**Pneumatic power clamp for hired welding fixtures**

Our customer rents modular welding and assembly fixtures to fabrication shops. The fixtures change hands often, are set up by strangers, and work among spatter and grinding dust. The customer needs a compact, air-driven power clamp that swings an arm onto the work and reports its position. A failed air line must not release the work. If air cannot open the clamp, a fitter must be able to free it by hand. Fitters also reset the opening angle on site.

This is a premium product: a stopped hire costs more than a better clamp. We machine and grind metal in house. Established suppliers provide castings, forgings, extrusions, mouldings, sheet work, heat treatment, plating, seals and electronics.

| Need | Target or limit |
|---|---|
| Volume | 1,500 a year |
| Clamping / holding moment | 25 Nm at 5 bar / 75 Nm without air |
| Swing | 105° in 1 s; settable down to 15° |
| Arm (existing) | 0.3 kg plus 0.1 kg tooling, taken at 70 mm reach |
| Arm seats | two 9 mm squares, 8.5 mm long, inner faces 35 mm apart |
| Air | oil-free, 5 bar, 6 bar maximum; two G1/8 ports |
| Air use | at most 0.3 dm³ free air per double stroke at 5 bar |
| Width / height / depth | at most 60 / 210 / 80 mm |
| Mass without arm | at most 0.75 kg |
| Fixture, front and rear | four M5 on 25 x 18 mm; two 4 H7 dowel holes 25 mm apart, midway between the rows |
| Signals | open and closed, 10 to 30 V DC, one four-pin M8 plug; "closed" only when safely held |
| Life | 2 million cycles at 25 Nm |

The designer's answer:

**1. What the loads ask**

At 70 mm reach, 75 Nm is 75 / 0.07 = 1,070 N at the arm's tip, held with no air. The moving load is small: 0.4 kg x 9.81 x 0.07 m = 0.27 Nm. The clamp therefore needs a light swing and a very strong last few degrees. The arm's faces are 35 mm apart, so I make the head 34 mm wide, and the cylinder below keeps that width.

**2. Holding without air: an over-centre toggle**

A cylinder pushing directly on an 18 mm crank would need 25 / 0.018 = 1,390 N. At 5 bar that is a 59 mm bore, which with its walls breaks the 60 mm width, and it would let go when the air fails.

I use a toggle: an 18 mm crank on the shaft and a 19.5 mm link to a fork that the piston drives. Closed, the link lies almost square to the piston's path, 2° past dead centre. Holding 75 Nm puts 75 / 0.018 = 4.2 kN into the link. Of this, 4,170 x sin 2° = 145 N presses the fork further onto its stop, so load keeps the clamp shut.

**3. Bore: 25 mm**

- At 5 bar the piston closes with 491 mm² x 0.5 = 245 N and opens with 206 N on the ring around the 10 mm rod.
- Closing on 25 Nm is estimated to take 132 N and unlocking 122 N, both including 38 N of seal drag.
- A 20 mm bore with the same rod opens with only 118 N, which leaves no margin for unlocking.
- A 32 mm bore uses about 0.39 dm³ a double stroke and leaves 1 mm of wall in a 34 mm body.
- The 25 mm bore with its 42.7 mm stroke uses about 0.24 dm³.

In free swing the fork's lever on the shaft is never under 16.8 mm. The weaker, opening stroke gives (206 - 38) x 0.0168 = 2.8 Nm against 0.27 Nm. A 0.7 mm throttle in each air way limits speed; flow controls on the ports set the rated second.

**4. Carrying 4.2 kN of side thrust**

If the piston rod guided the fork, this thrust would act about 95 mm above the rod's bush and bend a 10 mm rod far past yield. Two 16 mm rollers on the fork pin take it instead, running on hardened steel tracks in the head. At the closed end each contact is about 5.2 mm long and sees some 1.35 GPa, which 60 HRC steel bears and aluminium would not.

| Joint | Load at 75 Nm |
|---|---|
| Fork pin, needle cage 9 x 12 x 10 | 4.2 kN against 5 kN static rating |
| Knee, lined bush 8 x 10 | 4,170 / 80 = 52 MPa |
| Shaft, two lined bushes 12 x 6 | 4.3 kN / 144 mm² = 30 MPa |
| Each arm square, sharing equally | 37.5 Nm, about 250 MPa in torsion |

The shaft is hardened 42CrMo4, the knee pin, fork pin and rollers are 100Cr6, and the link is case-hardened 16MnCr5.

**5. One part for stop and hand release**

The fork stops against a 14 mm collar on the release pin, which bears under the head's roof. The pin stands out of the top and can be driven down 4.2 mm. Dead centre is only 0.68 mm away, so a tap unlocks the toggle. An M5 set screw in the front of the head bears on the closed crank and takes up play.

No throttle slows the last snap over centre. The estimated blow is 1.6 to 1.85 kN. The roof is 2.8 mm thick and split at the middle, so each half hangs from its outer wall; a 1.5 mm fillet strengthens that root.

**6. Setting the opening inside the height limit**

A stop screw through the cylinder's 15.5 mm floor would need about 29 mm of travel to reach 15°. With its thread and seal filling the floor, it would stand that far below the foot and take the clamp to 218 mm. I make the rod telescopic instead: a 6 mm stem on the fork slides in the hollow piston rod, locked by an M8 dog-point screw. The closed position never moves.

At 10 Nm the screw presses with about 10 / (0.2 x 0.008) = 6.3 kN. Two faces at 0.13 friction hold 1.6 kN, against an estimated 1.1 to 1.3 kN from the closing blow.

**7. Head and cylinder**

The head is two milled 6061 shells, so the linkage can be laid into one and covered by the other. A one-piece body would need large side openings to seal against spatter. Die casting would add tool cost and draft to seats that need machining anyway. Steel shells would break the mass limit, as the aluminium frame is already most of the weight.

The cylinder is a separate blind-bored block with a flange on top. Both ports are at its foot, and the opening air rises through a drilled corner, so no hose runs up the outside.

**8. Signals that follow the lock**

Two inductive switches sit in a moulded finger inside the rear wall, away from spatter. One sees the lock block on the piston rod, the other a flag on the fork, so neither needs resetting when the opening changes. "Closed" comes on 0.4 mm before the stop, after dead centre. Three leads join plug, board and switches, and the sensor is potted. Let down 16 mm with its cable on, the sensor admits a 4 mm key to the lock screw through a hole in the finger.

**Making, at 1,500 a year**

- Shells, cylinder, flange: milled 6061, anodised; the cylinder starts as sawn extrusion and is honed and hard anodised. No draft, but cutter radii in the pockets.
- Shaft: investment cast near to shape, then machined, hardened and ground.
- Fork, lock block: milled 42CrMo4. Stem, pins, rollers, piston and rod: turned; all but the piston and release pin are ground.
- Link, tracks, flag, rating plate: laser cut.
- Sensor cover and carrier: moulded PBT-GF30 with draft. Caps: moulded TPU. Buffer: die-cut NBR.
- Sensor board: FR4, made and populated by an electronics supplier.
- Bought: bushes, needle cage, seals, guide band, screws, washers, dowels, pins, balls, switches, light pipes and M8 plug.

**Assembly and service**

1. Press bushes and tracks into both shells, and the dowels into the near one.
2. Build the toggle; lay it and the release pin in the near shell.
3. Close the far shell with four M4 screws; set the stop screw.
4. Build piston, rod, flange and cylinder as one module. Push it up onto the stem and fit four screws from below.
5. Open the clamp and lock the adjuster at 15 Nm through the sensor's window.
6. Fit shaft seals, caps, plate and sensor.

For new seals, open the clamp, prop the arm, shut off and bleed the air, also behind the opening port's check valve (not in the model yet), remove the sensor, loosen the lock screw, take out the four flange screws and draw the module off.

**Check against the brief**

| Target | Verdict |
|---|---|
| 25 Nm at 5 bar | To be tested; estimate 132 N of 245 N |
| 75 Nm without air | To be tested; needles have the least margin, 1.2 |
| 105° in 1 s with the 0.4 kg arm and tooling | To be tested; opening estimated at 0.46 s without flow controls |
| Settable to 15° | Met, down to almost nothing: 15° draws the stem out 28.8 mm of 42.7 |
| Arm, fixture, port and plug interfaces | Met as drawn: 9 mm squares, 8.5 long, 35 apart; M5 on 25 x 18, 4 H7 holes 25 apart; two G1/8; four-pin M8 |
| 6 bar maximum | To be pressure tested |
| Air use 0.3 dm³ | Met, about 0.24 |
| Width 60, height 210, depth 80 mm | Met, 52, 188.7 and 70 |
| Mass 0.75 kg | 0.6 kg nominal, 0.65 kg by estimate; to be weighed |
| "Closed" only when held | To be tested; 0.28 mm past dead centre, from which the switch's hysteresis and drift must still be taken |
| 2 million cycles on oil-free air | To be tested, greased for life; the roof's root decides, and its fatigue stress must be worked out first |
| Spatter and grinding dust | Not shown; shaft and rod are sealed, the shells' joint, the sensor's window and the release pin's hole are not; a dust test must decide on seals there |
| Freed by hand | To be tested; the pin moves 4.2 mm, dead centre is 0.68 mm away |
| Signals at 10 to 30 V DC | Open; at 10 V the switches have no voltage to spare, so a type rated for less must replace them |
| Premium cost at 1,500 a year | Not costed |

Still open:

- Shimmed to 40 Nm, the blow rises to an estimated 2.5 kN and shortens the roof's life. About 1.75 kN of it reaches the adjuster, which holds only 1.6 kN at 10 Nm and could slip toward a wider opening; the lock screw must therefore always get 15 Nm, which holds 2.4 kN.
- A very stiff fixture can be shimmed past what air unlocks; the release pin covers that, once both ports are bled: opening air left in the cylinder would throw the arm open. I still have to ask the customer whether fitters can be held to 25 Nm; if not, the roof must be thicker.

An open arm can fall when air is lost. Before release, the opening port must get a pilot-operated check valve with a hand bleed, its width checked against the fitting on the port beside it, and a test must show how long it keeps a loaded arm open with the supply cut. The model still lacks this valve and its bleed.

design.py (build123d, millimetres) builds the pieces and their assembly, and ends with product, the parts list, where each made piece names the folder of its shop programs. Its other words: bodies: what moves as one, the first standing still; joins: how the copies of a body hold; joints: a tree, each at 0 in the pose drawn; holds_by: the pair that keeps a setting, or hand, or load; flexible: thin and springy; stops: copies that meet at the end of a range; loops: pins that close a linkage; followers: pushed along until they touch; cables: drawn only; order: each copy with the way it comes from, and how far; show: about six seconds of the product at work; stands: false if it is held, hung or bolted down; mounted: what a wall, door or bench holds; yearly: how many are made in a year; spec: the ratings, loads, sizes and flows of such a product; drives: what moves each axis; tools: tool points with their payload. Part 1 of 2:

FILE: design.py
"""Enclosed pneumatic toggle clamp, 25 mm bore, G1/8 ports, inductive sensor with M8 plug; drawn closed.

z runs up the cylinder from its foot, y along the shaft, +x toward the rear face with the ports and the sensor.
"""
from functools import cache
from math import cos, degrees, asin, radians, sin, sqrt, tan
from typing import NamedTuple

from build123d import *


class Blind(NamedTuple):
    """A blind hole: tapped or reamed to d and depth, over a drilled core; lead is the chamfer at its mouth."""
    d: float
    depth: float
    core: float
    core_depth: float
    lead: float = 0.3
    pitch: float = 0
    point: float = 140

    @property
    def tip(self):
        return self.core_depth + self.core / 2 / tan(radians(self.point / 2))


WIDTH = 34  # cylinder, flange, head and sensor, along the shaft
HALF = WIDTH / 2
LEAD = 0.4  # lead-in chamfer of seats and spigots
M3_CLEAR, M4_CLEAR = 3.4, 4.5
BUSH_PLAY, BUSH_GRIP = 0.04, 0.04  # of bought bushes as sold, over their nominal bore and outside; pressed in, the bore closes to nominal

# Cylinder
CYL_DEPTH, CYL_HEIGHT, CYL_CORNER = 30, 74.5, 1.5
BORE = 25
BORE_FLOOR = 15.5
MOUTH_D, MOUTH_DEPTH = 26, 6.5  # takes the flange's spigot
MOUTH_LEAD = 30  # degrees, eases the seals in
PORT_Y, PORT_Z = 8.5, 9
SPOT_D, SPOT_DEPTH = 15, 0.5
CLOSE_PORT = Blind(9.728, 7.5, 8.8, 10, 0.4, 0.907)  # G1/8, ISO 228; feeds the piston's underside
OPEN_PORT = CLOSE_PORT._replace(core_depth=26)  # G1/8; feeds the rod side
AIR_D, BALL_D, BALL_SEAT_D, BALL_SEAT = 3.2, 3.5, 3.45, 3.7
CROSS_HOLE = Blind(BALL_SEAT_D, BALL_SEAT, AIR_D, HALF, 0.1)
FEED_HOLE = Blind(5.5, 0, 5.5, BORE_FLOOR - PORT_Z + AIR_D / 2 + 0.5, 0)  # through the floor of the bore
CORNER_X, CORNER_Y = 9.5, 13
TIE_SCREWS = [(-CORNER_X, -CORNER_Y), (CORNER_X, CORNER_Y)]
PASSAGE = (-CORNER_X, CORNER_Y)  # lengthwise air passage
THROTTLE_D, THROTTLE_DEPTH = 0.7, 3  # one in each air way; they limit the speed of the swing
TIE_THREAD = Blind(4, 10.5, 3.3, 12, 0.2, 0.7)

# Flange
FLANGE_LENGTH, FLANGE_T = 52, 7.5
HEAD_Z = CYL_HEIGHT + FLANGE_T
FLANGE_SCREWS = [(x, y) for x in (-21.5, 21.5) for y in (-CORNER_Y, CORNER_Y)]
NOTCH_W, NOTCH_DEPTH = 8, 4.7  # for the heads of the tie screws
SPIGOT_D, SPIGOT_H = MOUTH_D - 0.06, 4.4
SPIGOT_GROOVE_D, SPIGOT_GROOVE_W, SPIGOT_GROOVE_Z = 23.6, 2, 2  # O-ring 23.5 x 1.5
PILOT_SEAT_D, PILOT_H = 21, 3  # centres the head
PILOT_D = PILOT_SEAT_D - 0.06
ROD_BUSH = (10, 16, 8)  # ISO 2795 sintered bush
ROD_SEAL_D, ROD_SEAL_H, ROD_CLEAR_D = 14, 3.2, 11.5  # seat of a seal 10 x 14 x 2.8
GATE_X, GATE_HALF, GATE_R = CYL_DEPTH / 2, 8.6, 2  # cut-out for the sensor's keel
STEP_X, STEP_HALF, STEP_DEPTH, STEP_R = 11, 6.5, 2.5, 3.5  # keeps the metal away from the open switch

# Head
TOP, FRONT_X, BODY_X = 183, -35, 27
MOUNT_X, MOUNT_LOW, MOUNT_HIGH = 22.5, 105, 134
BACK_Z, BACK_SLOPE, CHIN_SLOPE = 146.5, 15, 30
TOP_R, CHIN_R = 14, 30
MOUNT_Y, MOUNT_Z, MOUNT_PITCH = 12.5, (MOUNT_LOW + MOUNT_HIGH) / 2, 18
MOUNT_ROWS = (MOUNT_Z - MOUNT_PITCH / 2, MOUNT_Z + MOUNT_PITCH / 2)
MOUNT_THREAD = Blind(5, 9, 4.2, 10.5, 0.3, 0.8)  # the front face has the same pattern
MOUNT_DOWEL = Blind(4, 4.4, 3.8, 5, 0.2, point=180)  # 4 H7
FLANGE_THREAD = Blind(4, 9.8, 3.3, 11, 0.3, 0.7)
SENSOR_THREAD = Blind(4, 7.1, 3.3, 8.2, 0.3, 0.7, 180)
SHAFT_X, SHAFT_Z = -19.5, 151
RING = (12, 19, 3)  # shaft sealing ring
SHAFT_BUSH, BUSH_FLANGE = (12, 14, 6), (20, 1)
TICK_IN, TICK_SHORT, TICK_LONG, TICK_W, TICK_DEPTH, TICK_STEP = 13, 21.5, 25.5, 0.5, 0.22, 5
LEVER_X, LEVER_Z = -12.5, MOUNT_Z
LEVER_D = 8  # for the optional hand lever
ROOM = 8.5  # depth of the linkage room in each shell
DEEP, LIGHT = 13.5, 15  # depths of the roller groove and of the pockets that save weight
POCKET_DEPTHS = (DEEP, LIGHT, LIGHT, DEEP)
WALL, POCKET_R = 2.7, 3
ROOM_FRONT, ROOM_REAR, ROOM_NECK = -18.5, 20.7, 12
ROOM_FLOOR, WINDOW_TOP, FINGER_ROOF = HEAD_Z + PILOT_H, 102, 157.3
BROW_X, BROW_LOW = -26.5, 159.5  # the thick wall before the closed crank
PILOT_SEAT_H = PILOT_H + 0.5
SHELL_SCREWS = [(-30, 169.5), (15.8, 167), (-18, 136.8), (-22, 99)]  # from the far side
SCREW_BOSS = 3.6
SHELL_THREAD = Blind(4, 8.7, 3.3, 10, 0.3, 0.7)
COUNTERBORE_D, COUNTERBORE_DEPTH = 7.5, 4.4  # ISO 4762 M4
SHELL_DOWELS = [(17.5, 161), (-22.5, 89)]
DOWEL_HOLE = Blind(4.02, 6.2, 3.8, 6.8)  # far shell, sliding
DOWEL_SEAT = DOWEL_HOLE._replace(d=3.97)  # near shell, pressed

# Toggle
OPENING = 105
CRANK, LINK, OVER_CENTRE = 18, -SHAFT_X, 2
KNEE_Z = SHAFT_Z + CRANK
LINK_RUN = LINK * cos(radians(OVER_CENTRE))
KNEE_X = -LINK_RUN
PIN_Z = KNEE_Z + LINK * sin(radians(OVER_CENTRE))


def travel(angle):
    """How far the fork has come down when the shaft has opened by this angle."""
    x, z = SHAFT_X + CRANK * sin(radians(angle)), SHAFT_Z + CRANK * cos(radians(angle))
    return PIN_Z - z + sqrt(LINK**2 - x**2)


STROKE = travel(OPENING)
JOURNAL_D, JOURNAL_END = 11.98, HALF + 0.5
SQUARE, SQUARE_LENGTH, SQUARE_CORNERS, SQUARE_ROOT = 9, 8.5, 11.6, 0.5
SHAFT_END = JOURNAL_END + SQUARE_LENGTH
CENTRE_HOLE = Blind(1.5, 0, 1.5, 2.5, 0.65)
CHEEK, SLOT, SLOT_R = 7, 5.1, 0.5  # outer and inner faces of the cheeks of crank and fork, and their roots
CHEEK_LEAD = 0.3  # of the pin bores
CRANK_R, CRANK_SLOT_Z = 6.5, 8.5
COLLAR_D, COLLAR_Y = 14, 7.4  # the hub; its ends run on the bushes' flanges
STOP_SCREW, STOP_SCREW_Y, STOP_SCREW_Z = (5, 8), -5.5, 163.5  # ISO 4026; the closed crank bears on it
STOP_THREAD = Blind(STOP_SCREW[0], 10.2, 4.2, 11.5, 0.3, 0.8)
KNEE_BUSH = (8, 10, 10)  # ISO 3547; 17 MPa at 25 Nm, 52 MPa at 75 Nm
NEEDLE_CAGE = (9, 12, 10)  # DIN 5405; bears 5 kN at rest, and 75 Nm asks 4.2 kN
LINK_T, LINK_WAIST, LINK_BLEND = 9.9, 9, 3  # the waist passes under the release pin's collar
LINK_EYES = [(0, CRANK_R, KNEE_BUSH[1]), (LINK, 7.5, NEEDLE_CAGE[1] + 0.02)]  # place, outer radius and bore; the needles run in the second
ROLLER_D, ROLLER_W, ROLLER_Y = 16, 6, 7.25
KNEE_PIN = (KNEE_BUSH[0] - 0.03, 16)  # e7, for the bush as pressed in
FORK_PIN = (NEEDLE_CAGE[0] - 0.01, 2 * (ROLLER_Y + ROLLER_W))  # g5; the rollers' axle, and the needles' inner race
KNEE_HOLE, ROLLER_BORE = KNEE_PIN[0] - 0.02, FORK_PIN[0] - 0.02  # press fits
FORK_HOLE = FORK_PIN[0] + 0.04  # a running fit; it carries the piston's force only
FORK_HALF, FORK_TOP, FORK_BOTTOM, FORK_SLOT_Z, FORK_BEVEL = 7, 8, -18, -8, 2.5
KEY_X, KEY_H, KEY_PLAY = 3.4, 1.5, 0.04  # a ledge under the fork clocks the stem by a flat
STEM_PIN, STEM_PIN_Z = (2.5, 12), -13
TRACK_T, TRACK_GRIP, TRACK_NOSE, TRACK_GAP = 2.4, 0.03, 12, 0.15
TRACK_X = ROLLER_D / 2
GROOVE_FRONT, GROOVE_REAR = -TRACK_X - 0.1, TRACK_X + TRACK_T
GROOVE_LOW, GROOVE_HIGH = PIN_Z - STROKE - TRACK_X - 1.5, PIN_Z + TRACK_X + 0.5
GROOVE_R, GROOVE_BEVEL = 7.5, 7  # the bevelled rear corners are the lips that hold the track's ends
TRACK_LOW, TRACK_HIGH = GROOVE_LOW, GROOVE_HIGH - 0.7
STOP_Z = PIN_Z + FORK_TOP
RELEASE_TOP, RELEASE_D, RELEASE_HOLE = 188.7, 5, 5.2
RELEASE_HEAD = (7, 1.5)
RELEASE_COLLAR = (14, 2.5)  # the fork's hard stop; it shuts the hole from below while the clamp is closed
RELEASE_RELIEF = 0.5  # radius at the shank's root
ROOF = STOP_Z + RELEASE_COLLAR[1]
ROOF_ROOT = 1.5  # fillet between the roof and the floor of the linkage room
RELEASE_DIMPLE = Blind(3.5, 1, 3.5, 1, 0.3)

# Piston, rod and adjuster
PISTON_D, PISTON_H = BORE - 0.3, 9
BUFFER, BUFFER_PROUD = (12, 20, 2), 1
BUFFER_GAP = 3  # lets the air under the whole piston while the buffer lies on the floor
BUFFER_SEAT_D = BUFFER[1] + 0.2
PISTON_Z = BORE_FLOOR + BUFFER_PROUD + STROKE
BAND_D, BAND_W, BAND_Z = 22, 2.5, 1.2
PISTON_GROOVE_D, PISTON_GROOVE_W, PISTON_GROOVE_Z = 19, 2.6, 5  # profile seal 25 x 19 x 2.3
PISTON_SCREW, PISTON_PILOT = (4, 10), (10, 2)  # the rod's end is centred in the pilot, and the screw draws it down from below
PISTON_RING, PISTON_RING_SEAT = (5, 1), (7.3, 0.8)  # O-ring under the rod's end
ROD_D = 9.97
ROD_THREAD = Blind(PISTON_SCREW[0], 8.5, 3.3, 10, 0.3, 0.7)
ROD_Z = PISTON_Z + PISTON_H - PISTON_PILOT[1]
BLOCK_H, BLOCK_HALF, BLOCK_BORE = 12, 6.5, 9
BLOCK_Z = ROOM_FLOOR + 1 + STROKE
LOCK_Z = BLOCK_Z + BLOCK_H / 2
ROD_SHOULDER, ROD_LENGTH, ROD_NECK_D = BLOCK_Z - ROD_Z, BLOCK_Z + BLOCK_H - ROD_Z, BLOCK_BORE - 0.04
ROD_BORE = Blind(6, 54, 5.8, 55)
STEM_D, STEM_FLAT = 5.96, 2.3  # slides in the rod, and slips into the fork
STEM_LENGTH, STEM_FIT, STEM_COLLAR_D = 73, 8.3, 8
STEM_KEY_X, STEM_KEY_END = KEY_X - KEY_PLAY, STEM_FIT + KEY_H + 1
STEM_TOP = PIN_Z + FORK_BOTTOM + KEY_H + STEM_FIT
STEM_SHOULDER = STEM_TOP - BLOCK_Z - BLOCK_H  # meets the rod at the full opening
STEM_FLAT_FROM = STEM_SHOULDER + 2
LOCK_SCREW, LOCK_DOG, DOG_HOLE = (8, 12), (5.5, 4), 5.6  # ISO 4028 M8 x 12, 4 mm key, 10 to 15 Nm
LOCK_THREAD = Blind(LOCK_SCREW[0], 10.5, 6.8, 13.5, 0.3, 1.25)
TARGET_X = 14.4  # the faces that the two switches see, 0.9 from them
FLAG_T, FLAG_W, FLAG_R, FLAG_SEAT = 1, 8, 1, FORK_HALF - 0.5
FLAG_TOP, FLAG_STEP, FLAG_TIP = 4, -8, -14.4  # from its screw
FLAG_EDGE = PIN_Z + STEM_PIN_Z + FLAG_STEP
TRIM = 0.5  # each way: the flag in its slot and the closed switch in its window are set on gauges

# Outside fittings
CAP_D, CAP_T = 18, 2
CAP_STEM_D, CAP_STEM_H, CAP_CORE_D = LEVER_D - 0.1, HALF - ROOM + 0.2, 5.4
CAP_BARB_D, CAP_BARB_H = LEVER_D + 0.9, 1.4  # snaps behind the shell's wall
PLATE_W, PLATE_H, PLATE_T, PLATE_R, PLATE_Z = 42, 21, 0.8, 2, 93
RIVET_AT = [(-16.5, -7), (16.5, 7)]
RIVET, RIVET_HEAD, RIVET_CLEAR = (3, 5), (5.4, 1.9), 3.2  # ISO 8746
RIVET_HOLE = Blind(3, 4.6, 2.8, 5.2, 0.2)
WASHER = (5.3, 9, 0.6)

# Sensor, measured from the middle of its lower edge on the head's rear face
SENSOR_H, SENSOR_T, SENSOR_WALL = 29.5, 8, 1.4
SENSOR_SCREW_Z, LUG_T, LUG_NOTCH_R = 26, 4, 4.3
LUG_HOLE = 4.3  # close on its screw, so that the switching points come back after refitting
LAMP_Y, LAMP_Z, LAMP_D = [-1.5 + 3.2 * k for k in (-1, 0, 1)], 24.7, 2
DRAFT = 1
TRAY_HALF, TRAY_LOW, TRAY_HIGH, TAB_HALF = 15.3, 1.5, 20.2, 6.7
LID_T, LID_LAP, LID_PLAY = 1.2, 0.6, 0.1
BOARD_T, BOARD_X, BOARD_LOW, BOARD_PLAY = 1, 4.2, 9.5, 0.6
PEGS, PEG_D, PEG_HOLE, POST_D = [(-11.5, 14.5), (11.5, 14.5)], 1.5, 1.6, 3
KEEL_X, KEEL_HALF, KEEL_H, KEEL_FLOOR, KEEL_R = GATE_X + 0.3 - BODY_X, 8.3, 27.3, 1.2, 1.5
SWITCH, SWITCH_EYE, SWITCH_PLAY = (4.7, 8, 16), 4, 0.1  # the sensing face is SWITCH_EYE from the end without the lead
SWITCH_LEAD = 0.8  # a switch trips when an edge is this far short of the middle of its sensing face
CLOSED_WINDOW = 0.4  # 'closed' comes on this far before the stop; dead centre lies 0.68 before it
OPEN_EYE = BLOCK_Z - STROKE + 0.5  # sees the lock block's lower edge at the end of the stroke
CLOSED_EYE = FLAG_EDGE - CLOSED_WINDOW + SWITCH_LEAD
SWITCH_Z = (OPEN_EYE - SWITCH_EYE - CYL_HEIGHT, CLOSED_EYE + SWITCH_EYE - SWITCH[2] - CYL_HEIGHT)  # their lower ends
FINGER_H, FINGER_X, FINGER_LEAD, RIB_T, RIB_H = 81, KEEL_X + 5, 1.5, 1, 2.5
KEYHOLE_D, KEYHOLE_DROP = 5.2, 16  # with the sensor let down so far, a 4 mm key reaches the lock screw through the finger
KEYHOLE_Z = LOCK_Z - STROKE + KEYHOLE_DROP - CYL_HEIGHT
PLUG_D, PLUG_LENGTH = 8, 7  # M8 x 1, IEC 61076-2-104
PLUG_NECK_D, PLUG_FLATS, PLUG_COLLAR = 7, 6, (9, 2.5)
SOCKET_Y, SOCKET_Z, INLET_Z = 2.8, 23.3, 13.2  # the board's sockets

BELOW = (Align.CENTER, Align.CENTER, Align.MAX)
ABOVE = (Align.CENTER, Align.CENTER, Align.MIN)


def outline(corners):
    """A flat face through corners (x, y) or (x, y, radius)."""
    face = Face(Wire.make_polygon([c[:2] for c in corners]))
    for x, y, r in (c for c in corners if len(c) == 3):
        face = face.fillet_2d(r, [min(face.vertices(), key=lambda v: (v.X - x) ** 2 + (v.Y - y) ** 2)])
    return face if face.normal_at().Z > 0 else -face


def turned(profile):
    """A solid about Z from its half section, corners (radius, z)."""
    return Solid.revolve(Plane.XZ * outline(profile), 360, Axis.Z)


def drilled(hole):
    """What a blind hole takes away, mouth on z = 0."""
    r, core = hole.d / 2, hole.core / 2
    steps = [(r, -hole.depth), (core, -hole.depth)] if r > core else []
    mouth = [(r + hole.lead, 0), (r, -hole.lead)] if hole.lead else [(r, 0)]
    return turned([(0, 0), *mouth, *steps, (core, -hole.core_depth), (0, -hole.tip)])


def lead_in(d, size=LEAD):
    """The chamfer at the mouth of a bore, mouth on z = 0."""
    return turned([(0, 0), (d / 2 + size, 0), (d / 2, -size), (0, -size)])


def facing(at, way):
    return Plane(origin=at, z_dir=way).location


def mouth_lead_in(face, past=0.3):
    """The chamfer round a pocket of this outline, mouth on z = 0; it runs past the mouth, into the foot of a fillet beside it."""
    rim = Face(face.faces()[0].outer_wire().offset_2d(LEAD + past))
    return Solid.extrude_taper(Pos(0, 0, -past) * rim, (0, 0, LEAD + past), 45)


def cylinder_section():
    with BuildSketch() as section:
        RectangleRounded(CYL_DEPTH, WIDTH, CYL_CORNER)
    return section.sketch


MOUTH_Z = CYL_HEIGHT - MOUTH_DEPTH
MOUTH_TAPER = (MOUTH_D - BORE) / 2 / tan(radians(MOUTH_LEAD))
TO_PASSAGE = Vector(*PASSAGE).normalized()
# Where each throttle is drilled, and which way: on from the closing port's point, and square into the bore's lead-in
THROTTLES = [(Vector(CYL_DEPTH / 2 - SPOT_DEPTH - CLOSE_PORT.tip + 0.2, -PORT_Y, PORT_Z), Vector(-1, 0, 0)),
             (TO_PASSAGE * (BORE + MOUTH_D) / 4 + Vector(0, 0, MOUTH_Z - MOUTH_TAPER / 2),
              TO_PASSAGE * cos(radians(MOUTH_LEAD)) - Vector(0, 0, sin(radians(MOUTH_LEAD))))]


def make_cylinder():
    with BuildPart() as part:
        extrude(cylinder_section(), CYL_HEIGHT)
        add(turned([(0, BORE_FLOOR), (BORE / 2, BORE_FLOOR), (BORE / 2, MOUTH_Z - MOUTH_TAPER), (MOUTH_D / 2, MOUTH_Z),
                    (MOUTH_D / 2, CYL_HEIGHT - MOUTH_TAPER), (MOUTH_D / 2 + (MOUTH_D - BORE) / 2, CYL_HEIGHT), (0, CYL_HEIGHT)]), mode=Mode.SUBTRACT)
        with Locations(*[(x, y, CYL_HEIGHT) for x, y in TIE_SCREWS]):
            add(drilled(TIE_THREAD), mode=Mode.SUBTRACT)
        for y, port in ((-PORT_Y, CLOSE_PORT), (PORT_Y, OPEN_PORT)):
            with Locations(facing((CYL_DEPTH / 2 - SPOT_DEPTH, y, PORT_Z), (1, 0, 0))):
                Cylinder(SPOT_D / 2, SPOT_DEPTH, align=ABOVE, mode=Mode.SUBTRACT)
                add(drilled(port), mode=Mode.SUBTRACT)
        # Closing air: throttle, cross drilling, then up through the floor
        with Locations(facing((0, -HALF, PORT_Z), (0, -1, 0))):
            add(drilled(CROSS_HOLE), mode=Mode.SUBTRACT)
        with Locations((0, 0, BORE_FLOOR)):
            add(drilled(FEED_HOLE), mode=Mode.SUBTRACT)
        # Opening air: up the corner, then through a throttle into the mouth
        with Locations(PASSAGE):
            Cylinder(AIR_D / 2, CYL_HEIGHT, align=ABOVE, mode=Mode.SUBTRACT)
        with Locations(facing((*PASSAGE, CYL_HEIGHT), (0, 0, 1)), facing((*PASSAGE, 0), (0, 0, -1))):
            Cylinder(BALL_SEAT_D / 2, BALL_SEAT, align=BELOW, mode=Mode.SUBTRACT)
            add(lead_in(BALL_SEAT_D, CROSS_HOLE.lead), mode=Mode.SUBTRACT)
        with Locations(*[facing(at, way) for at, way in THROTTLES]):
            Cylinder(THROTTLE_D / 2, 2 * THROTTLE_DEPTH, mode=Mode.SUBTRACT)
    return part.part


def flange_outline():
    x, r = FLANGE_LENGTH / 2, CYL_CORNER
    return outline([(-x, -HALF, r), (x, -HALF, r), (x, -GATE_HALF), (GATE_X, -GATE_HALF, GATE_R), (GATE_X, GATE_HALF, GATE_R),
                    (x, GATE_HALF), (x, HALF, r), (-x, HALF, r)])


def flange_notches():
    with BuildSketch() as notches:
        with Locations(*[(x, y * (1 + NOTCH_W / 2 / CORNER_Y)) for x, y in TIE_SCREWS]):
            SlotCenterToCenter(NOTCH_W, NOTCH_W, rotation=90)
    return notches.sketch


def flange_step():
    out = FLANGE_LENGTH / 2
    return outline([(STEP_X, -STEP_HALF, STEP_R), (out, -STEP_HALF, STEP_R), (out, STEP_HALF, STEP_R), (STEP_X, STEP_HALF, STEP_R)])


def make_flange():
    spigot, groove, pilot, top = SPIGOT_D / 2, SPIGOT_GROOVE_D / 2, PILOT_D / 2, FLANGE_T + PILOT_H
    high, low = -SPIGOT_GROOVE_Z + SPIGOT_GROOVE_W / 2, -SPIGOT_GROOVE_Z - SPIGOT_GROOVE_W / 2
    with BuildPart() as part:
        extrude(flange_outline(), FLANGE_T)
        add(turned([(0, 0), (spigot, 0), (spigot, high), (groove, high), (groove, low), (spigot, low), (spigot, LEAD - SPIGOT_H),
                    (spigot - LEAD, -SPIGOT_H), (0, -SPIGOT_H)]))
        add(turned([(0, FLANGE_T), (pilot, FLANGE_T), (pilot, top - LEAD), (pilot - LEAD, top), (0, top)]))
        with Locations(facing((0, 0, -SPIGOT_H), (0, 0, -1))):
            Cylinder(ROD_BUSH[1] / 2, ROD_BUSH[2], align=BELOW, mode=Mode.SUBTRACT)
            Cylinder(ROD_SEAL_D / 2, ROD_BUSH[2] + ROD_SEAL_H, align=BELOW, mode=Mode.SUBTRACT)
            add(lead_in(ROD_BUSH[1]), mode=Mode.SUBTRACT)
        with Locations(facing((0, 0, ROD_BUSH[2] - SPIGOT_H), (0, 0, -1))):
            add(lead_in(ROD_SEAL_D), mode=Mode.SUBTRACT)
        Hole(ROD_CLEAR_D / 2)
        extrude(Plane.XY.offset(FLANGE_T) * flange_notches(), -NOTCH_DEPTH, mode=Mode.SUBTRACT)
        extrude(Plane.XY.offset(FLANGE_T) * flange_step(), -STEP_DEPTH, mode=Mode.SUBTRACT)
        with Locations(*FLANGE_SCREWS, *TIE_SCREWS):
            Hole(M4_CLEAR / 2)
    return part.part


# The shells stand on their own origin; their outlines are given in heights above the cylinder's foot.
PARTING = Plane((0, 0, -HEAD_Z), (1, 0, 0), (0, -1, 0))
BACK_TOP_X = BODY_X - (TOP - BACK_Z) * tan(radians(BACK_SLOPE))
CHIN_Z = MOUNT_HIGH + (-BODY_X - FRONT_X) / tan(radians(CHIN_SLOPE))


def head_outline():
    return outline([(-BODY_X, HEAD_Z), (BODY_X, HEAD_Z), (BODY_X, BACK_Z), (BACK_TOP_X, TOP, TOP_R), (FRONT_X, TOP, TOP_R),
                    (FRONT_X, CHIN_Z, CHIN_R), (-BODY_X, MOUNT_HIGH)])


def linkage_room(past=1):
    """Open at the bottom, where the cylinder's rod and lock block go in, and at the rear for the sensor."""
    r, nose = POCKET_R, FRONT_X + WALL
    chin_x, chin_z = SHELL_SCREWS[2]
    ledge = chin_z + SCREW_BOSS
    return outline([
        (0, HEAD_Z - past), (BODY_X + past, HEAD_Z - past), (BODY_X + past, WINDOW_TOP), (ROOM_REAR, WINDOW_TOP, 1), (ROOM_REAR, FINGER_ROOF, 2.6),
        (ROOM_NECK, FINGER_ROOF, r), (ROOM_NECK, ROOF - ROOF_ROOT, r), (BROW_X, ROOF - ROOF_ROOT, r), (BROW_X, BROW_LOW, 1),
        (nose, BROW_LOW, r), (nose, CHIN_Z + 1, 2 * r), (nose + (CHIN_Z + 1 - ledge) * tan(radians(CHIN_SLOPE)), ledge, 2 * r),
        (chin_x + SCREW_BOSS, ledge, r), (chin_x + SCREW_BOSS, MOUNT_HIGH - 1, r), (ROOM_FRONT, MOUNT_HIGH - 5, r),
        (ROOM_FRONT, ROOM_FLOOR, r), (0, ROOM_FLOOR)])


def roof_pocket():
    """The top of the linkage room. Its floor runs into the roof with a fillet, since the roof takes the fork's blow.."""
    r = POCKET_R
    return outline([(BROW_X, KNEE_Z, r), (ROOM_NECK, KNEE_Z, r), (ROOM_NECK, ROOF, r), (BROW_X, ROOF, r)])


def roller_groove():
    r, b = POCKET_R, GROOVE_BEVEL
    return outline([(GROOVE_FRONT, GROOVE_LOW, GROOVE_R), (GROOVE_REAR - b, GROOVE_LOW, r), (GROOVE_REAR, GROOVE_LOW + b, r),
                    (GROOVE_REAR, GROOVE_HIGH - b, r), (GROOVE_REAR - b, GROOVE_HIGH, r), (GROOVE_FRONT, GROOVE_HIGH, GROOVE_R)])


def track_seat():
    """Along the groove's rear wall, and on behind both lips, where it grips the track.."""
    width = TRACK_T - TRACK_GRIP
    with BuildSketch() as seat:
        with Locations((GROOVE_REAR - width / 2, (TRACK_LOW + TRACK_HIGH) / 2)):
            SlotCenterToCenter(TRACK_HIGH - TRACK_LOW, width, rotation=90)
    return seat.sketch


def deep_pockets():
    """The roller groove, then three pockets that save weight.."""
    r, low, neck, wide = POCKET_R, MOUNT_LOW + 1, ROOM, 13.5
    rib, left, right = GROOVE_LOW - TRACK_T / 2 - WALL, GROOVE_FRONT - WALL, GROOVE_REAR + WALL
    return [
        roller_groove(),
        outline([(-wide, ROOM_FLOOR, r), (wide, ROOM_FLOOR, r), (wide, low, r), (neck, low, 1), (neck, rib, r), (-neck, rib, r), (-neck, low, 1), (-wide, low, r)]),
        outline([(right, MOUNT_HIGH, r), (ROOM_REAR - 0.5, MOUNT_HIGH, r), (ROOM_REAR - 0.5, FINGER_ROOF - 0.5, r), (right, FINGER_ROOF - 0.5, r)]),
        outline([(-25, SHAFT_Z + 11, r), (left, SHAFT_Z + 11, r), (left, STOP_Z, r), (-25, STOP_Z, r)])]


TICKS = [(angle, TICK_SHORT if angle % (3 * TICK_STEP) else TICK_LONG) for angle in range(0, OPENING + 1, TICK_STEP)]


def tick(angle, reach):
    """A V-groove from TICK_IN out to reach, angle degrees from upright toward the rear, cut below z = 0."""
    with BuildPart() as groove:
        with BuildSketch():
            with PolarLocations((TICK_IN + reach) / 2, 1, 90 - angle):
                SlotCenterToCenter(reach - TICK_IN, TICK_W)
        extrude(amount=-TICK_DEPTH, taper=45)
    return groove.part


def on_parting(points):
    return [facing((x, 0, z - HEAD_Z), (0, 1, 0)) for x, z in points]


@cache
def shell_blank():
    """What both shells have, drawn as the near one."""
    outside = PARTING.offset(HALF)
    with BuildPart() as part:
        extrude(PARTING * head_outline(), HALF)
        with BuildSketch(PARTING):
            with Locations((-BODY_X, MOUNT_Z), (BODY_X, MOUNT_Z)):
                Rectangle(2 * (BODY_X - MOUNT_X), MOUNT_HIGH - MOUNT_LOW)
        extrude(amount=HALF, mode=Mode.SUBTRACT)
        extrude(PARTING * linkage_room(), ROOM, mode=Mode.SUBTRACT)
        under_roof = extrude(PARTING * roof_pocket(), ROOM, mode=Mode.PRIVATE)
        add(under_roof.fillet(ROOF_ROOT, under_roof.faces().sort_by(Axis.Y)[0].edges()), mode=Mode.SUBTRACT)
        for pocket, depth in zip(deep_pockets(), POCKET_DEPTHS):
            extrude(PARTING * pocket, depth, mode=Mode.SUBTRACT)
        extrude(PARTING * track_seat(), DEEP, mode=Mode.SUBTRACT)
        with Locations(PARTING.offset(ROOM)):
            for mouth in (roller_groove(), track_seat()):
                add(mouth_lead_in(mouth), mode=Mode.SUBTRACT)
        with Locations((0, 0, TOP - HEAD_Z)):
            Box(RELEASE_HOLE, RELEASE_HOLE, TOP - ROOF + 1, align=BELOW, mode=Mode.SUBTRACT)
        with Locations(outside * Pos(SHAFT_X, SHAFT_Z)):
            CounterBoreHole(SHAFT_BUSH[1] / 2, RING[1] / 2, RING[2], HALF)
            add(lead_in(RING[1], 0.2), mode=Mode.SUBTRACT)
            add([tick(*mark) for mark in TICKS], mode=Mode.SUBTRACT)
        with Locations(facing((SHAFT_X, -ROOM, SHAFT_Z - HEAD_Z), (0, 1, 0))):
            add(lead_in(SHAFT_BUSH[1]), mode=Mode.SUBTRACT)
        with Locations(outside * Pos(LEVER_X, LEVER_Z)):
            CounterSinkHole(LEVER_D / 2, LEVER_D / 2 + LEAD, HALF, 90)
        Cylinder(PILOT_SEAT_D / 2, PILOT_SEAT_H, align=ABOVE, mode=Mode.SUBTRACT)
        with Locations(facing((0, 0, 0), (0, 0, -1))):
            add(lead_in(PILOT_SEAT_D), mode=Mode.SUBTRACT)
        for way in (-1, 1):
            with Locations(*[facing((way * MOUNT_X, -MOUNT_Y, z - HEAD_Z), (way, 0, 0)) for z in MOUNT_ROWS]):
                add(drilled(MOUNT_THREAD), mode=Mode.SUBTRACT)
            with Locations(facing((way * MOUNT_X, -MOUNT_Y, MOUNT_Z - HEAD_Z), (way, 0, 0))):
                add(drilled(MOUNT_DOWEL), mode=Mode.SUBTRACT)
        with Locations(facing((BODY_X, -MOUNT_Y, SENSOR_SCREW_Z - FLANGE_T), (1, 0, 0))):
            add(drilled(SENSOR_THREAD), mode=Mode.SUBTRACT)
        with Locations(*[facing((x, y, 0), (0, 0, -1)) for x, y in FLANGE_SCREWS if y < 0]):
            add(drilled(FLANGE_THREAD), mode=Mode.SUBTRACT)
    return part.part


def make_near_shell():
    with BuildPart() as part:
        add(shell_blank())
        with Locations(*on_parting(SHELL_SCREWS)):
            add(drilled(SHELL_THREAD), mode=Mode.SUBTRACT)
        with Locations(*on_parting(SHELL_DOWELS)):
            add(drilled(DOWEL_SEAT), mode=Mode.SUBTRACT)
        with Locations(*[PARTING.offset(HALF) * Pos(x, PLATE_Z + z) for x, z in RIVET_AT]):
            add(drilled(RIVET_HOLE), mode=Mode.SUBTRACT)
        with Locations(facing((FRONT_X, STOP_SCREW_Y, STOP_SCREW_Z - HEAD_Z), (-1, 0, 0))):
            add(drilled(STOP_THREAD), mode=Mode.SUBTRACT)
    return part.part


def make_far_shell():
    with BuildPart() as part:
        add(shell_blank())
        with Locations(*on_parting(SHELL_DOWELS)):
            add(drilled(DOWEL_HOLE), mode=Mode.SUBTRACT)
        mirror(about=Plane.XZ, mode=Mode.REPLACE)
        with Locations(*[Pos(0, HALF, 0) * place for place in on_parting(SHELL_SCREWS)]):
            CounterBoreHole(M4_CLEAR / 2, COUNTERBORE_D / 2, COUNTERBORE_DEPTH, HALF)
    return part.part


def crank_outline():
    with BuildSketch(Plane.XZ) as crank:
        with Locations((0, CRANK / 2)):
            SlotCenterToCenter(CRANK, 2 * CRANK_R, rotation=90)
    return crank.sketch


def make_shaft():
    journal, end = JOURNAL_D / 2, SQUARE_CORNERS / 2
    with BuildPart() as part:
        extrude(crank_outline(), CHEEK, both=True)
        with BuildSketch(Plane.YZ):
            with Locations((0, CRANK_SLOT_Z)):
                RectangleRounded(2 * SLOT, CRANK + CRANK_R, SLOT_R, align=(Align.CENTER, Align.MIN))
        extrude(amount=CRANK_R, both=True, mode=Mode.SUBTRACT)
        with Locations(facing((0, 0, CRANK), (0, 1, 0))):
            Hole(KNEE_HOLE / 2)
        for way in (-1, 1):
            side = Plane((0, 0, 0), (1, 0, 0), (0, way, 0))
            with Locations(side):
                add(turned([(0, 0), (COLLAR_D / 2, 0), (COLLAR_D / 2, COLLAR_Y), (journal, COLLAR_Y), (journal, JOURNAL_END - LEAD),
                            (end, JOURNAL_END), (end, SHAFT_END), (0, SHAFT_END)]))
            with BuildSketch(side.offset(JOURNAL_END)):
                Circle(COLLAR_D)
                Rectangle(SQUARE, SQUARE, mode=Mode.SUBTRACT)
            flats = extrude(amount=SQUARE_LENGTH, mode=Mode.PRIVATE)
            root = [e for e in flats.edges().filter_by(GeomType.LINE) if abs(abs(e.center().Y) - JOURNAL_END) < 0.01]
            add(flats.fillet(SQUARE_ROOT, root), mode=Mode.SUBTRACT)
            chamfer(part.faces().sort_by(Axis((0, 0, 0), (0, way, 0)))[-1].edges(), LEAD)
            with Locations(side.offset(SHAFT_END)):
                add(drilled(CENTRE_HOLE), mode=Mode.SUBTRACT)
            with BuildSketch(Plane((0, way * SHAFT_END, SQUARE / 2), (0, 0, 1), (0, way, 0))):  # the index that reads the scale
                SlotCenterToCenter(SQUARE, TICK_W)
            extrude(amount=-TICK_DEPTH, taper=45, mode=Mode.SUBTRACT)
        with Locations(facing((0, -CHEEK, CRANK), (0, -1, 0))):
            add(lead_in(KNEE_HOLE, CHEEK_LEAD), mode=Mode.SUBTRACT)
    return part.part


def link_outline():
    with BuildSketch() as plan:
        for x, r, _ in LINK_EYES:
            with Locations((x, 0)):
                Circle(r)
        Rectangle(LINK, LINK_WAIST, align=(Align.MIN, Align.CENTER))
        fillet([v for v in plan.vertices() if abs(abs(v.Y) - LINK_WAIST / 2) < 0.01], LINK_BLEND)
    return plan.sketch


def make_link():
    with BuildPart() as part:
        extrude(link_outline(), LINK_T / 2, both=True)
        for x, _, bore in LINK_EYES:
            with Locations(*[facing((x, 0, way * LINK_T / 2), (0, 0, way)) for way in (-1, 1)]):
                CounterSinkHole(bore / 2, bore / 2 + CHEEK_LEAD, LINK_T, 90)
    return part.part


def make_pin(d, length):
    with BuildPart() as part:
        Cylinder(d / 2, length, align=ABOVE)
        chamfer(part.edges().filter_by(GeomType.CIRCLE), LEAD)
    return part.part


def make_knee_pin():
    return make_pin(*KNEE_PIN)


def make_fork_pin():
    return make_pin(*FORK_PIN)


def fork_outline():
    a, b = FORK_HALF, FORK_BEVEL
    return outline([(-a, FORK_BOTTOM + b), (b - a, FORK_BOTTOM), (FLAG_SEAT, FORK_BOTTOM), (a, FORK_BOTTOM + a - FLAG_SEAT),
                    (a, FORK_TOP - b), (a - b, FORK_TOP), (b - a, FORK_TOP), (-a, FORK_TOP - b)])


def flag_groove():
    """Keeps the flag from turning.."""
    y, low, high = FLAG_W / 2 + 0.1, FORK_BOTTOM - POCKET_R, STEM_PIN_Z + FLAG_TOP + POCKET_R
    return outline([(-y, low, POCKET_R), (y, low, POCKET_R), (y, high, POCKET_R), (-y, high, POCKET_R)])


def make_fork():
    with BuildPart() as part:
        extrude(Plane.XZ * fork_outline(), CHEEK, both=True)
        with BuildSketch(Plane.YZ):
            with Locations((0, FORK_SLOT_Z)):
                RectangleRounded(2 * SLOT, FORK_TOP - FORK_BOTTOM, SLOT_R, align=(Align.CENTER, Align.MIN))
        extrude(amount=FORK_HALF, both=True, mode=Mode.SUBTRACT)
        extrude(Plane.YZ.offset(FLAG_SEAT) * flag_groove(), FORK_HALF - FLAG_SEAT, mode=Mode.SUBTRACT)
        with Locations((KEY_X, 0, FORK_BOTTOM)):
            Box(2 * FORK_HALF, 2 * CHEEK, KEY_H, align=(Align.MAX, Align.CENTER, Align.MIN), mode=Mode.SUBTRACT)
        with Locations(facing((0, 0, FORK_BOTTOM + KEY_H), (0, 0, -1))):
            Cylinder(ROD_BORE.d / 2, FORK_SLOT_Z - FORK_BOTTOM, align=BELOW, mode=Mode.SUBTRACT)
            add(lead_in(ROD_BORE.d, ROD_BORE.lead), mode=Mode.SUBTRACT)
        for z, d in ((0, FORK_HOLE), (STEM_PIN_Z, STEM_PIN[0])):
            with Locations(facing((0, -CHEEK, z), (0, -1, 0))):
                CounterSinkHole(d / 2, d / 2 + CHEEK_LEAD, 2 * CHEEK, 90)
        with Locations(facing((FLAG_SEAT, 0, STEM_PIN_Z), (1, 0, 0))):
            Cylinder(3 / 2, FLAG_SEAT, align=BELOW, mode=Mode.SUBTRACT)  # M3
    return part.part


STEM_HOLE_Z = PIN_Z + STEM_PIN_Z - STEM_TOP


def make_stem():
    collar, r = STEM_COLLAR_D / 2, STEM_D / 2
    with BuildPart() as part:
        add(turned([(0, 0), (r - LEAD, 0), (r, -LEAD), (r, -STEM_FIT), (collar, -STEM_FIT), (collar, -STEM_SHOULDER), (r, -STEM_SHOULDER),
                    (r, LEAD - STEM_LENGTH), (r - LEAD, -STEM_LENGTH), (0, -STEM_LENGTH)]))
        with Locations((STEM_FLAT, 0, -STEM_FLAT_FROM)):  # the lock screw bears here; it also vents the rod's bore as the stem is drawn out
            Box(r, 2 * r, STEM_LENGTH, align=(Align.MIN, Align.CENTER, Align.MAX), mode=Mode.SUBTRACT)
        with Locations((STEM_KEY_X, 0, 0)):
            Box(collar, 2 * collar, STEM_KEY_END, align=(Align.MIN, Align.CENTER, Align.MAX), mode=Mode.SUBTRACT)
        with Locations(facing((0, 0, STEM_HOLE_Z), (0, 1, 0))):
            Hole(STEM_PIN[0] / 2)
    return part.part


def make_flag():
    """Origin: the middle of its slot, on the face that lies on the fork."""
    out, t, r = TARGET_X - FLAG_SEAT, FLAG_T, FLAG_R
    with BuildPart() as part:
        extrude(Plane.XZ * outline([(0, FLAG_TOP), (0, FLAG_STEP - t, r + t), (out - t, FLAG_STEP - t, r), (out - t, FLAG_TIP), (out, FLAG_TIP),
                                    (out, FLAG_STEP, r + t), (t, FLAG_STEP, r), (t, FLAG_TOP)]), FLAG_W / 2, both=True)
        ends = part.edges().filter_by(Axis.X).group_by(Axis.Z)
        fillet(ends[0] + ends[-1], r)
        with BuildSketch(Plane.YZ):
            SlotCenterToCenter(2 * TRIM, M3_CLEAR, rotation=90)
        extrude(amount=t, mode=Mode.SUBTRACT)
    return part.part


def make_roller():
    with BuildPart() as part:
        Cylinder(ROLLER_D / 2, ROLLER_W, align=ABOVE)
        Hole(ROLLER_BORE / 2)
        chamfer(part.edges().filter_by(GeomType.CIRCLE), LEAD)
    return part.part


def track_outline():
    """X runs up the head, Y out from the parting. The noses of the two tracks meet there, so that neither can leave its seat."""
    length, r = TRACK_HIGH - TRACK_LOW, 0.5
    return outline([(0, ROOM, r), (length - TRACK_NOSE, ROOM, POCKET_R), (length - TRACK_NOSE, TRACK_GAP, r), (length, TRACK_GAP, r),
                    (length, DEEP, r), (0, DEEP, r)])


def make_track():
    with BuildPart() as part:
        extrude(track_outline(), TRACK_T)
    return part.part


RELEASE_LENGTH = RELEASE_TOP - STOP_Z


def make_release_pin():
    with BuildPart() as part:
        Cylinder(RELEASE_COLLAR[0] / 2, RELEASE_COLLAR[1], align=ABOVE)
        Cylinder(RELEASE_D / 2, RELEASE_LENGTH, align=ABOVE)
        with Locations((0, 0, RELEASE_LENGTH)):
            Cylinder(RELEASE_HEAD[0] / 2, RELEASE_HEAD[1], align=BELOW)
        rims = part.edges().filter_by(GeomType.CIRCLE).sort_by(Axis.Z)
        chamfer([rims[-1], *rims.group_by(SortBy.RADIUS)[-1]], 0.3)
        with Locations((0, 0, RELEASE_LENGTH)):
            add(drilled(RELEASE_DIMPLE), mode=Mode.SUBTRACT)
        with Locations((0, 0, RELEASE_COLLAR[1] + RELEASE_RELIEF)):
            Torus(RELEASE_D / 2, RELEASE_RELIEF, mode=Mode.SUBTRACT)
    return part.part


def make_rod():
    """Origin: the end face that the piston seats on."""
    r, neck = ROD_D / 2, ROD_NECK_D / 2
    with BuildPart() as part:
        add(turned([(0, 0), (r - 0.3, 0), (r, 1), (r, ROD_SHOULDER), (neck, ROD_SHOULDER), (neck, ROD_LENGTH - LEAD), (neck - LEAD, ROD_LENGTH), (0, ROD_LENGTH)]))
        with Locations(facing((0, 0, 0), (0, 0, -1))):
            add(drilled(ROD_THREAD), mode=Mode.SUBTRACT)
        with Locations((0, 0, ROD_LENGTH)):
            add(drilled(ROD_BORE), mode=Mode.SUBTRACT)
        with Locations(facing((neck, 0, LOCK_Z - ROD_Z), (1, 0, 0))):
            Cylinder(DOG_HOLE / 2, neck, align=BELOW, mode=Mode.SUBTRACT)
    return part.part


def block_outline():
    with BuildSketch() as plan:
        Circle(BLOCK_HALF)
        add(outline([(0, -BLOCK_HALF), (TARGET_X, -BLOCK_HALF, 1), (TARGET_X, BLOCK_HALF, 1), (0, BLOCK_HALF)]))
    return plan.sketch


def make_lock_block():
    with BuildPart() as part:
        extrude(block_outline(), BLOCK_H)
        with Locations(facing((0, 0, 0), (0, 0, -1))):
            CounterSinkHole(BLOCK_BORE / 2, BLOCK_BORE / 2 + 0.2, BLOCK_H, 90)
        with Locations(facing((TARGET_X, 0, BLOCK_H / 2), (1, 0, 0))):
            add(drilled(LOCK_THREAD), mode=Mode.SUBTRACT)
    return part.part


def make_piston():
    with BuildPart() as part:
        Cylinder(PISTON_D / 2, PISTON_H, align=ABOVE)
        chamfer(part.edges().filter_by(GeomType.CIRCLE), 0.3)
        for d, w, z in ((BAND_D, BAND_W, BAND_Z), (PISTON_GROOVE_D, PISTON_GROOVE_W, PISTON_GROOVE_Z)):
            add(turned([(d / 2, z), (BORE, z), (BORE, z + w), (d / 2, z + w)]), mode=Mode.SUBTRACT)
        Cylinder(BUFFER_SEAT_D / 2, BUFFER[2] - BUFFER_PROUD, align=ABOVE, mode=Mode.SUBTRACT)
        with Locations(facing((0, 0, 0), (0, 0, -1))):
            CounterBoreHole(M4_CLEAR / 2, COUNTERBORE_D / 2, PISTON_SCREW[0], PISTON_H)
        with Locations((0, 0, PISTON_H)):
            CounterBoreHole(PISTON_RING_SEAT[0] / 2, PISTON_PILOT[0] / 2, PISTON_PILOT[1], PISTON_PILOT[1] + PISTON_RING_SEAT[1])
            add(lead_in(PISTON_PILOT[0], 0.3), mode=Mode.SUBTRACT)
    return part.part


def make_ring(bore, d, height):
    with BuildPart() as part:
        Cylinder(d / 2, height, align=ABOVE)
        Hole(bore / 2)
    return part.part


def make_split_ring(bore, d, height, gap):
    with BuildPart() as part:
        add(make_ring(bore, d, height))
        Box(d, gap, height, align=(Align.MIN, Align.CENTER, Align.MIN), mode=Mode.SUBTRACT)
    return part.part


def make_buffer():
    return make_split_ring(*BUFFER, BUFFER_GAP)


def make_blanking_cap():
    stem, length = CAP_STEM_D / 2, CAP_STEM_H + CAP_BARB_H
    with BuildPart() as part:
        with BuildSketch():
            Circle(CAP_D / 2)
        extrude(amount=CAP_T, taper=3 * DRAFT)
        fillet(part.edges().sort_by(Axis.Z)[-1], 0.3)
        add(turned([(0, 0), (stem, 0), (stem, -CAP_STEM_H), (CAP_BARB_D / 2, -CAP_STEM_H - 0.15), (stem - 0.3, -length), (0, -length)]))
        with BuildSketch(Plane.XY.offset(-length)):
            Circle(CAP_CORE_D / 2)
        extrude(amount=length, taper=DRAFT, mode=Mode.SUBTRACT)
    return part.part


def plate_outline():
    with BuildSketch() as plate:
        RectangleRounded(PLATE_W, PLATE_H, PLATE_R)
        with Locations(*RIVET_AT):
            Circle(RIVET_CLEAR / 2, mode=Mode.SUBTRACT)
    return plate.sketch


def make_rating_plate():
    with BuildPart() as part:
        extrude(plate_outline(), PLATE_T)
    return part.part


def tray_outline(grow=0.0, low=TRAY_LOW, r=1.0):
    """The room in the sensor cover: wide below the screw lugs, with a tab between them.."""
    a, b, high, top = TRAY_HALF + grow, TAB_HALF + grow, TRAY_HIGH + grow, SENSOR_H - TRAY_LOW + grow
    return outline([(-a, low, r), (a, low, r), (a, high, r), (b, high, r), (b, top, r), (-b, top, r), (-b, high, r), (-a, high, r)])


def lid_outline(play=0.0):
    a, low, high = TRAY_HALF + LID_LAP - play, TRAY_LOW - LID_LAP + play, TRAY_HIGH + LID_LAP - play
    return outline([(-a, low, 1), (a, low, 1), (a, high, 1), (-a, high, 1)])


def plug_neck(play=0.0):
    with BuildSketch() as neck:
        Circle(PLUG_NECK_D / 2 - play)
        Rectangle(PLUG_NECK_D, PLUG_FLATS - 2 * play, mode=Mode.INTERSECT)
    return neck.sketch


def plug_seat():
    """The M8 plug's neck lies half in the cover and half in the carrier."""
    with BuildPart() as seat:
        extrude(Plane.XY.offset(-1) * plug_neck(), TRAY_LOW + 2)
    return seat.part


def cover_room():
    """What the core of the cover's mould forms."""
    floor = SENSOR_T - SENSOR_WALL
    with BuildPart() as room:
        extrude(Plane.YZ * tray_outline(), floor, taper=DRAFT)
        extrude(Plane.YZ * lid_outline(), LID_T)
        add(plug_seat())
        with Locations(*[facing((floor, y, z), (-1, 0, 0)) for y, z in PEGS]):
            Cylinder(POST_D / 2, floor - BOARD_X - BOARD_T, align=ABOVE, mode=Mode.SUBTRACT)
            Cylinder(PEG_D / 2, floor - BOARD_X + 0.5, align=ABOVE, mode=Mode.SUBTRACT)
    return room.part

def make_sensor_cover():
    with BuildPart() as part:
        with BuildSketch(Plane.YZ):
            with Locations((0, SENSOR_H / 2)):
                RectangleRounded(WIDTH, SENSOR_H, 0.3)
        extrude(amount=SENSOR_T, taper=DRAFT * 0.6)
        for way in (-1, 1):  # the screw heads sit in the upper corners
            with BuildSketch(Plane.YZ.offset(SENSOR_T)):
                with Locations((way * (MOUNT_Y - LUG_NOTCH_R + HALF / 2), SENSOR_SCREW_Z - LUG_NOTCH_R + HALF / 2)):
                    RectangleRounded(HALF, HALF, LUG_NOTCH_R - 1)
            extrude(amount=LUG_T - SENSOR_T, taper=DRAFT, mode=Mode.SUBTRACT)
            with BuildSketch(Plane.YZ.offset(LUG_T)):
                with Locations((way * MOUNT_Y, SENSOR_SCREW_Z)):
                    Circle(LUG_HOLE / 2)
            extrude(amount=-LUG_T, taper=DRAFT, mode=Mode.SUBTRACT)
        add(cover_room(), mode=Mode.SUBTRACT)
        with Locations(*[facing((SENSOR_T, y, LAMP_Z), (1, 0, 0)) for y in LAMP_Y]):
            Hole(LAMP_D / 2, SENSOR_WALL)
    return part.part


def above_finger(reach=20):
    """What lies behind the finger, above the keel."""
    return Solid.extrude(Plane.XZ.offset(-reach) * outline([(FINGER_X, KEEL_H), (0, KEEL_H - 0.4), (reach, KEEL_H - 0.4), (reach, FINGER_H + reach), (FINGER_X, FINGER_H + reach)]), (0, -2 * reach, 0))


def carrier_room():
    """What the core of the carrier's mould forms: a trough, with a window and two ribs for each switch, which sits flush with the front.."""
    floor, half = KEEL_X + KEEL_FLOOR, KEEL_HALF - SENSOR_WALL
    with BuildPart() as room:
        extrude(Plane.YZ.offset(LID_T) * outline([(-half, TRAY_LOW - 0.2, 1), (half, TRAY_LOW - 0.2, 1), (half, FINGER_H - SENSOR_WALL, 1), (-half, FINGER_H - SENSOR_WALL, 1)]),
                floor - LID_T, taper=DRAFT * 0.6)
        add(plug_seat())
        for z, trim in zip(SWITCH_Z, (SWITCH_PLAY, TRIM)):
            with BuildSketch(Plane.YZ.offset(floor)):
                with Locations((0, z + SWITCH[2] / 2)):
                    with GridLocations(SWITCH[1] + 2 * SWITCH_PLAY + RIB_T, 0, 2, 1):
                        Rectangle(RIB_T, SWITCH[2] - 4)
            extrude(amount=RIB_H, mode=Mode.SUBTRACT)
            with Locations((floor, 0, z + SWITCH[2] / 2)):
                Box(KEEL_FLOOR, SWITCH[1] + 2 * SWITCH_PLAY, SWITCH[2] + 2 * trim, align=(Align.MAX, Align.CENTER, Align.CENTER))
        with BuildSketch(Plane.YZ.offset(floor)):  # a collar keeps the potting out of the keyhole
            with Locations((0, KEYHOLE_Z)):
                Circle(KEYHOLE_D / 2 + RIB_T)
        extrude(amount=FINGER_X - floor, taper=DRAFT, mode=Mode.SUBTRACT)
    return room.part


def make_sensor_carrier():
    with BuildPart() as part:
        with BuildSketch(Plane.YZ) as plan:
            Rectangle(2 * KEEL_HALF, FINGER_H, align=(Align.CENTER, Align.MIN))
            chamfer(plan.vertices().group_by(Axis.Y)[-1], FINGER_LEAD)
        extrude(amount=KEEL_X, taper=DRAFT * 0.6)
        fillet(part.faces().sort_by(Axis.X)[0].edges().sort_by(SortBy.LENGTH)[-2:], KEEL_R)
        add(above_finger(), mode=Mode.SUBTRACT)
        with BuildSketch(Plane.YZ):  # two wings close the back of the cover
            add(lid_outline(LID_PLAY))
            Rectangle(2 * (KEEL_HALF - SENSOR_WALL), 2 * SENSOR_H, mode=Mode.SUBTRACT)
        extrude(amount=LID_T)
        add(carrier_room(), mode=Mode.SUBTRACT)
        with BuildSketch(Plane.YZ.offset(KEEL_X)):
            with Locations((0, KEYHOLE_Z)):
                Circle(KEYHOLE_D / 2)
        extrude(amount=FINGER_X - KEEL_X, taper=DRAFT, mode=Mode.SUBTRACT)
    return part.part


def board_outline():
    return tray_outline(-BOARD_PLAY, BOARD_LOW)


def make_sensor_board():
    with BuildPart() as part:
        extrude(board_outline(), BOARD_T)
        with Locations(*PEGS):
            Hole(PEG_HOLE / 2)
    return part.part


# Bought parts


def hex_socket(key, depth):
    with BuildPart() as socket:
        with BuildSketch():
            RegularPolygon(key / 2, 6, major_radius=False)
        extrude(amount=-depth)
    return socket.part


@cache
def make_cap_screw(d, length):
    """ISO 4762"""
    head, key = {4: (7, 3), 5: (8.5, 4)}[d]
    with BuildPart() as part:
        add(turned([(0, -length), (0.38 * d, -length), (d / 2, 0.12 * d - length), (d / 2, 0), (head / 2, 0), (head / 2, d, d / 10), (0, d)]))
        with Locations((0, 0, d)):
            add(hex_socket(key, 0.55 * d), mode=Mode.SUBTRACT)
    return part.part


def make_flag_screw():
    """ISO 7380 M3 x 4"""
    with BuildPart() as part:
        add(turned([(0, -4), (1.15, -4), (1.5, -3.65), (1.5, 0), (2.85, 0), (2.85, 0.25), (2.6, 0.65), (1.3, 1.65), (0, 1.65)]))
        with Locations((0, 0, 1.65)):
            add(hex_socket(2, 1.1), mode=Mode.SUBTRACT)
    return part.part


def make_lock_screw():
    (d, length), (dog, reach) = LOCK_SCREW, LOCK_DOG
    with BuildPart() as part:
        add(turned([(0, 0), (d / 2 - 0.6, 0), (d / 2, -0.6), (d / 2, reach - length + 0.6), (d / 2 - 0.6, reach - length), (dog / 2, reach - length),
                    (dog / 2, 0.3 - length), (dog / 2 - 0.3, -length), (0, -length)]))
        add(hex_socket(4, 4.5), mode=Mode.SUBTRACT)
    return part.part


def make_stop_screw():
    """ISO 4026"""
    d, length = STOP_SCREW
    with BuildPart() as part:
        add(turned([(0, 0), (d / 2, 0), (d / 2, 0.6 - length), (d / 2 - 0.6, -length), (0, -length)]))
        add(hex_socket(d / 2, 3), mode=Mode.SUBTRACT)
    return part.part


def make_needle_cage():
    bore, d, length = NEEDLE_CAGE
    with BuildPart() as part:
        add(make_ring(bore, d, length - 0.2))
        chamfer(part.edges().filter_by(GeomType.CIRCLE), 0.3)
    return part.part


@cache
def make_dowel(d, length):
    with BuildPart() as part:
        Cylinder(d / 2, length, align=ABOVE)
        chamfer(part.edges().filter_by(GeomType.CIRCLE), d / 10)
    return part.part


def make_spring_pin():
    d, length = STEM_PIN
    with BuildPart() as part:
        add(make_dowel(d + 0.04, length))
        Hole(0.3 * d)
        Box(d, d / 10, length, align=(Align.MIN, Align.CENTER, Align.MIN), mode=Mode.SUBTRACT)
    return part.part


def make_bush(bore, d, length):
    with BuildPart() as part:
        add(make_ring(bore + BUSH_PLAY, d + BUSH_GRIP, length))
        chamfer(part.edges().filter_by(GeomType.CIRCLE).group_by(SortBy.RADIUS)[-1], 0.3)
    return part.part


def make_shaft_bush():
    with BuildPart() as part:
        add(make_bush(*SHAFT_BUSH))
        add(make_ring(SHAFT_BUSH[0] + BUSH_PLAY, *BUSH_FLANGE))
    return part.part


def make_shaft_ring():
    lip, rim, h = RING[0] / 2, RING[1] / 2 + 0.1, RING[2]
    with BuildPart() as part:
        add(turned([(lip + 0.1, h), (rim, h), (rim, 0.3), (rim - 0.3, 0), (rim - 1, 0), (rim - 1, h - 1), (lip + 1, h - 1), (lip + 0.5, 0.8), (lip - 0.15, 0.8)]))
    return part.part


def make_rod_seal():
    """A U-cup, open toward the air, with a wiper lip on top."""
    lip, rim, h = ROD_BUSH[0] / 2, ROD_SEAL_D / 2, ROD_SEAL_H - 0.4
    with BuildPart() as part:
        add(turned([(lip - 0.25, 0.4), (lip + 0.4, 0), (lip + 1, 1.3), (rim - 0.4, 0), (rim + 0.2, 0.4), (rim, 1.6), (rim, h), (lip + 0.6, h),
                    (lip + 0.4, h + 1), (lip - 0.1, h + 1), (lip + 0.1, h - 0.5), (lip + 0.1, 1.6)]))
    return part.part


def make_piston_seal():
    """Double acting: a narrow rounded rib runs on the bore, with a pocket of grease to each side."""
    root, rib, half = PISTON_GROOVE_D / 2, BORE / 2 + 0.3, PISTON_GROOVE_W / 2 - 0.15
    side = [(root - 0.1, 0.5), (root + 0.5, half), (rib - 1.2, half), (rib - 0.9, 0.55), (rib, 0.45, 0.3)]
    with BuildPart() as part:
        add(turned([*side, *[(r, -z, *corner) for r, z, *corner in side[::-1]]]))
    return part.part


def make_o_ring(bore, cord):
    with BuildPart() as part:
        Torus((bore + cord) / 2, cord / 2)
    return part.part


def make_ball():
    with BuildPart() as part:
        Sphere(BALL_D / 2)
    return part.part


def make_rivet():
    (d, length), (head, h) = RIVET, RIVET_HEAD
    with BuildPart() as part:
        with Locations((0, 0, h / 2 - head**2 / (8 * h))):
            Sphere(h / 2 + head**2 / (8 * h))
        split(bisect_by=Plane.XY)
        add(turned([(0, 0), (d / 2, 0), (d / 2, 0.3 - length), (d / 2 - 0.3, -length), (0, -length)]))
    return part.part


def make_switch():
    """Senses through its -x face, at the end away from its lead."""
    with BuildPart() as part:
        Box(*SWITCH, align=(Align.MIN, Align.CENTER, Align.MIN))
        chamfer(part.edges().filter_by(Axis.X), 0.5)
    return part.part


def make_light_pipe():
    with BuildPart() as part:
        Cylinder(LAMP_D / 2 - 0.03, SENSOR_WALL - 0.3, align=ABOVE)
        Cylinder(LAMP_D / 2 + 0.3, 0.3, align=BELOW)
    return part.part


def make_plug():
    r, collar, neck = PLUG_D / 2, PLUG_COLLAR[0] / 2, TRAY_LOW + 0.1
    with BuildPart() as part:
        add(turned([(0, -1.5), (r - 1.1, -1.5), (r - 1.1, -PLUG_LENGTH), (r - 0.5, -PLUG_LENGTH), (r, 0.5 - PLUG_LENGTH), (r, 0), (0, 0)]))
        extrude(plug_neck(0.05), neck)
        with Locations((0, 0, neck)):
            Cylinder(collar, PLUG_COLLAR[1], align=ABOVE)
        with Locations(*[(x, way * y, -1.5) for x, y in ((-0.5, 1.7), (1.45, 1.08)) for way in (-1, 1)]):
            Cylinder(0.5, 5, align=BELOW)
    return part.part


NEAR, FAR, REAR, DOWN = (0, -1, 0), (0, 1, 0), (1, 0, 0), (0, 0, -1)
SIDES = (-1, 1)
SENSOR = Pos(BODY_X, 0, CYL_HEIGHT)
LINK_AT = Plane((KNEE_X, 0, KNEE_Z), (LINK_RUN, 0, PIN_Z - KNEE_Z), NEAR).location
BALL_IN = BALL_SEAT - sqrt(BALL_D**2 - AIR_D**2) / 2 - 1.1

if __name__ == "__main__":
    ring, bush, cap, roller, track = make_shaft_ring(), make_shaft_bush(), make_blanking_cap(), make_roller(), make_track()
    ball, rivet, washer, switch, pipe = make_ball(), make_rivet(), make_ring(*WASHER), make_switch(), make_light_pipe()
    mounts = [(way * MOUNT_Y, z) for way in SIDES for z in MOUNT_ROWS]
    assembly = Compound(children=[
        Pos(0, 0, HEAD_Z) * make_near_shell(),  # Near shell-1
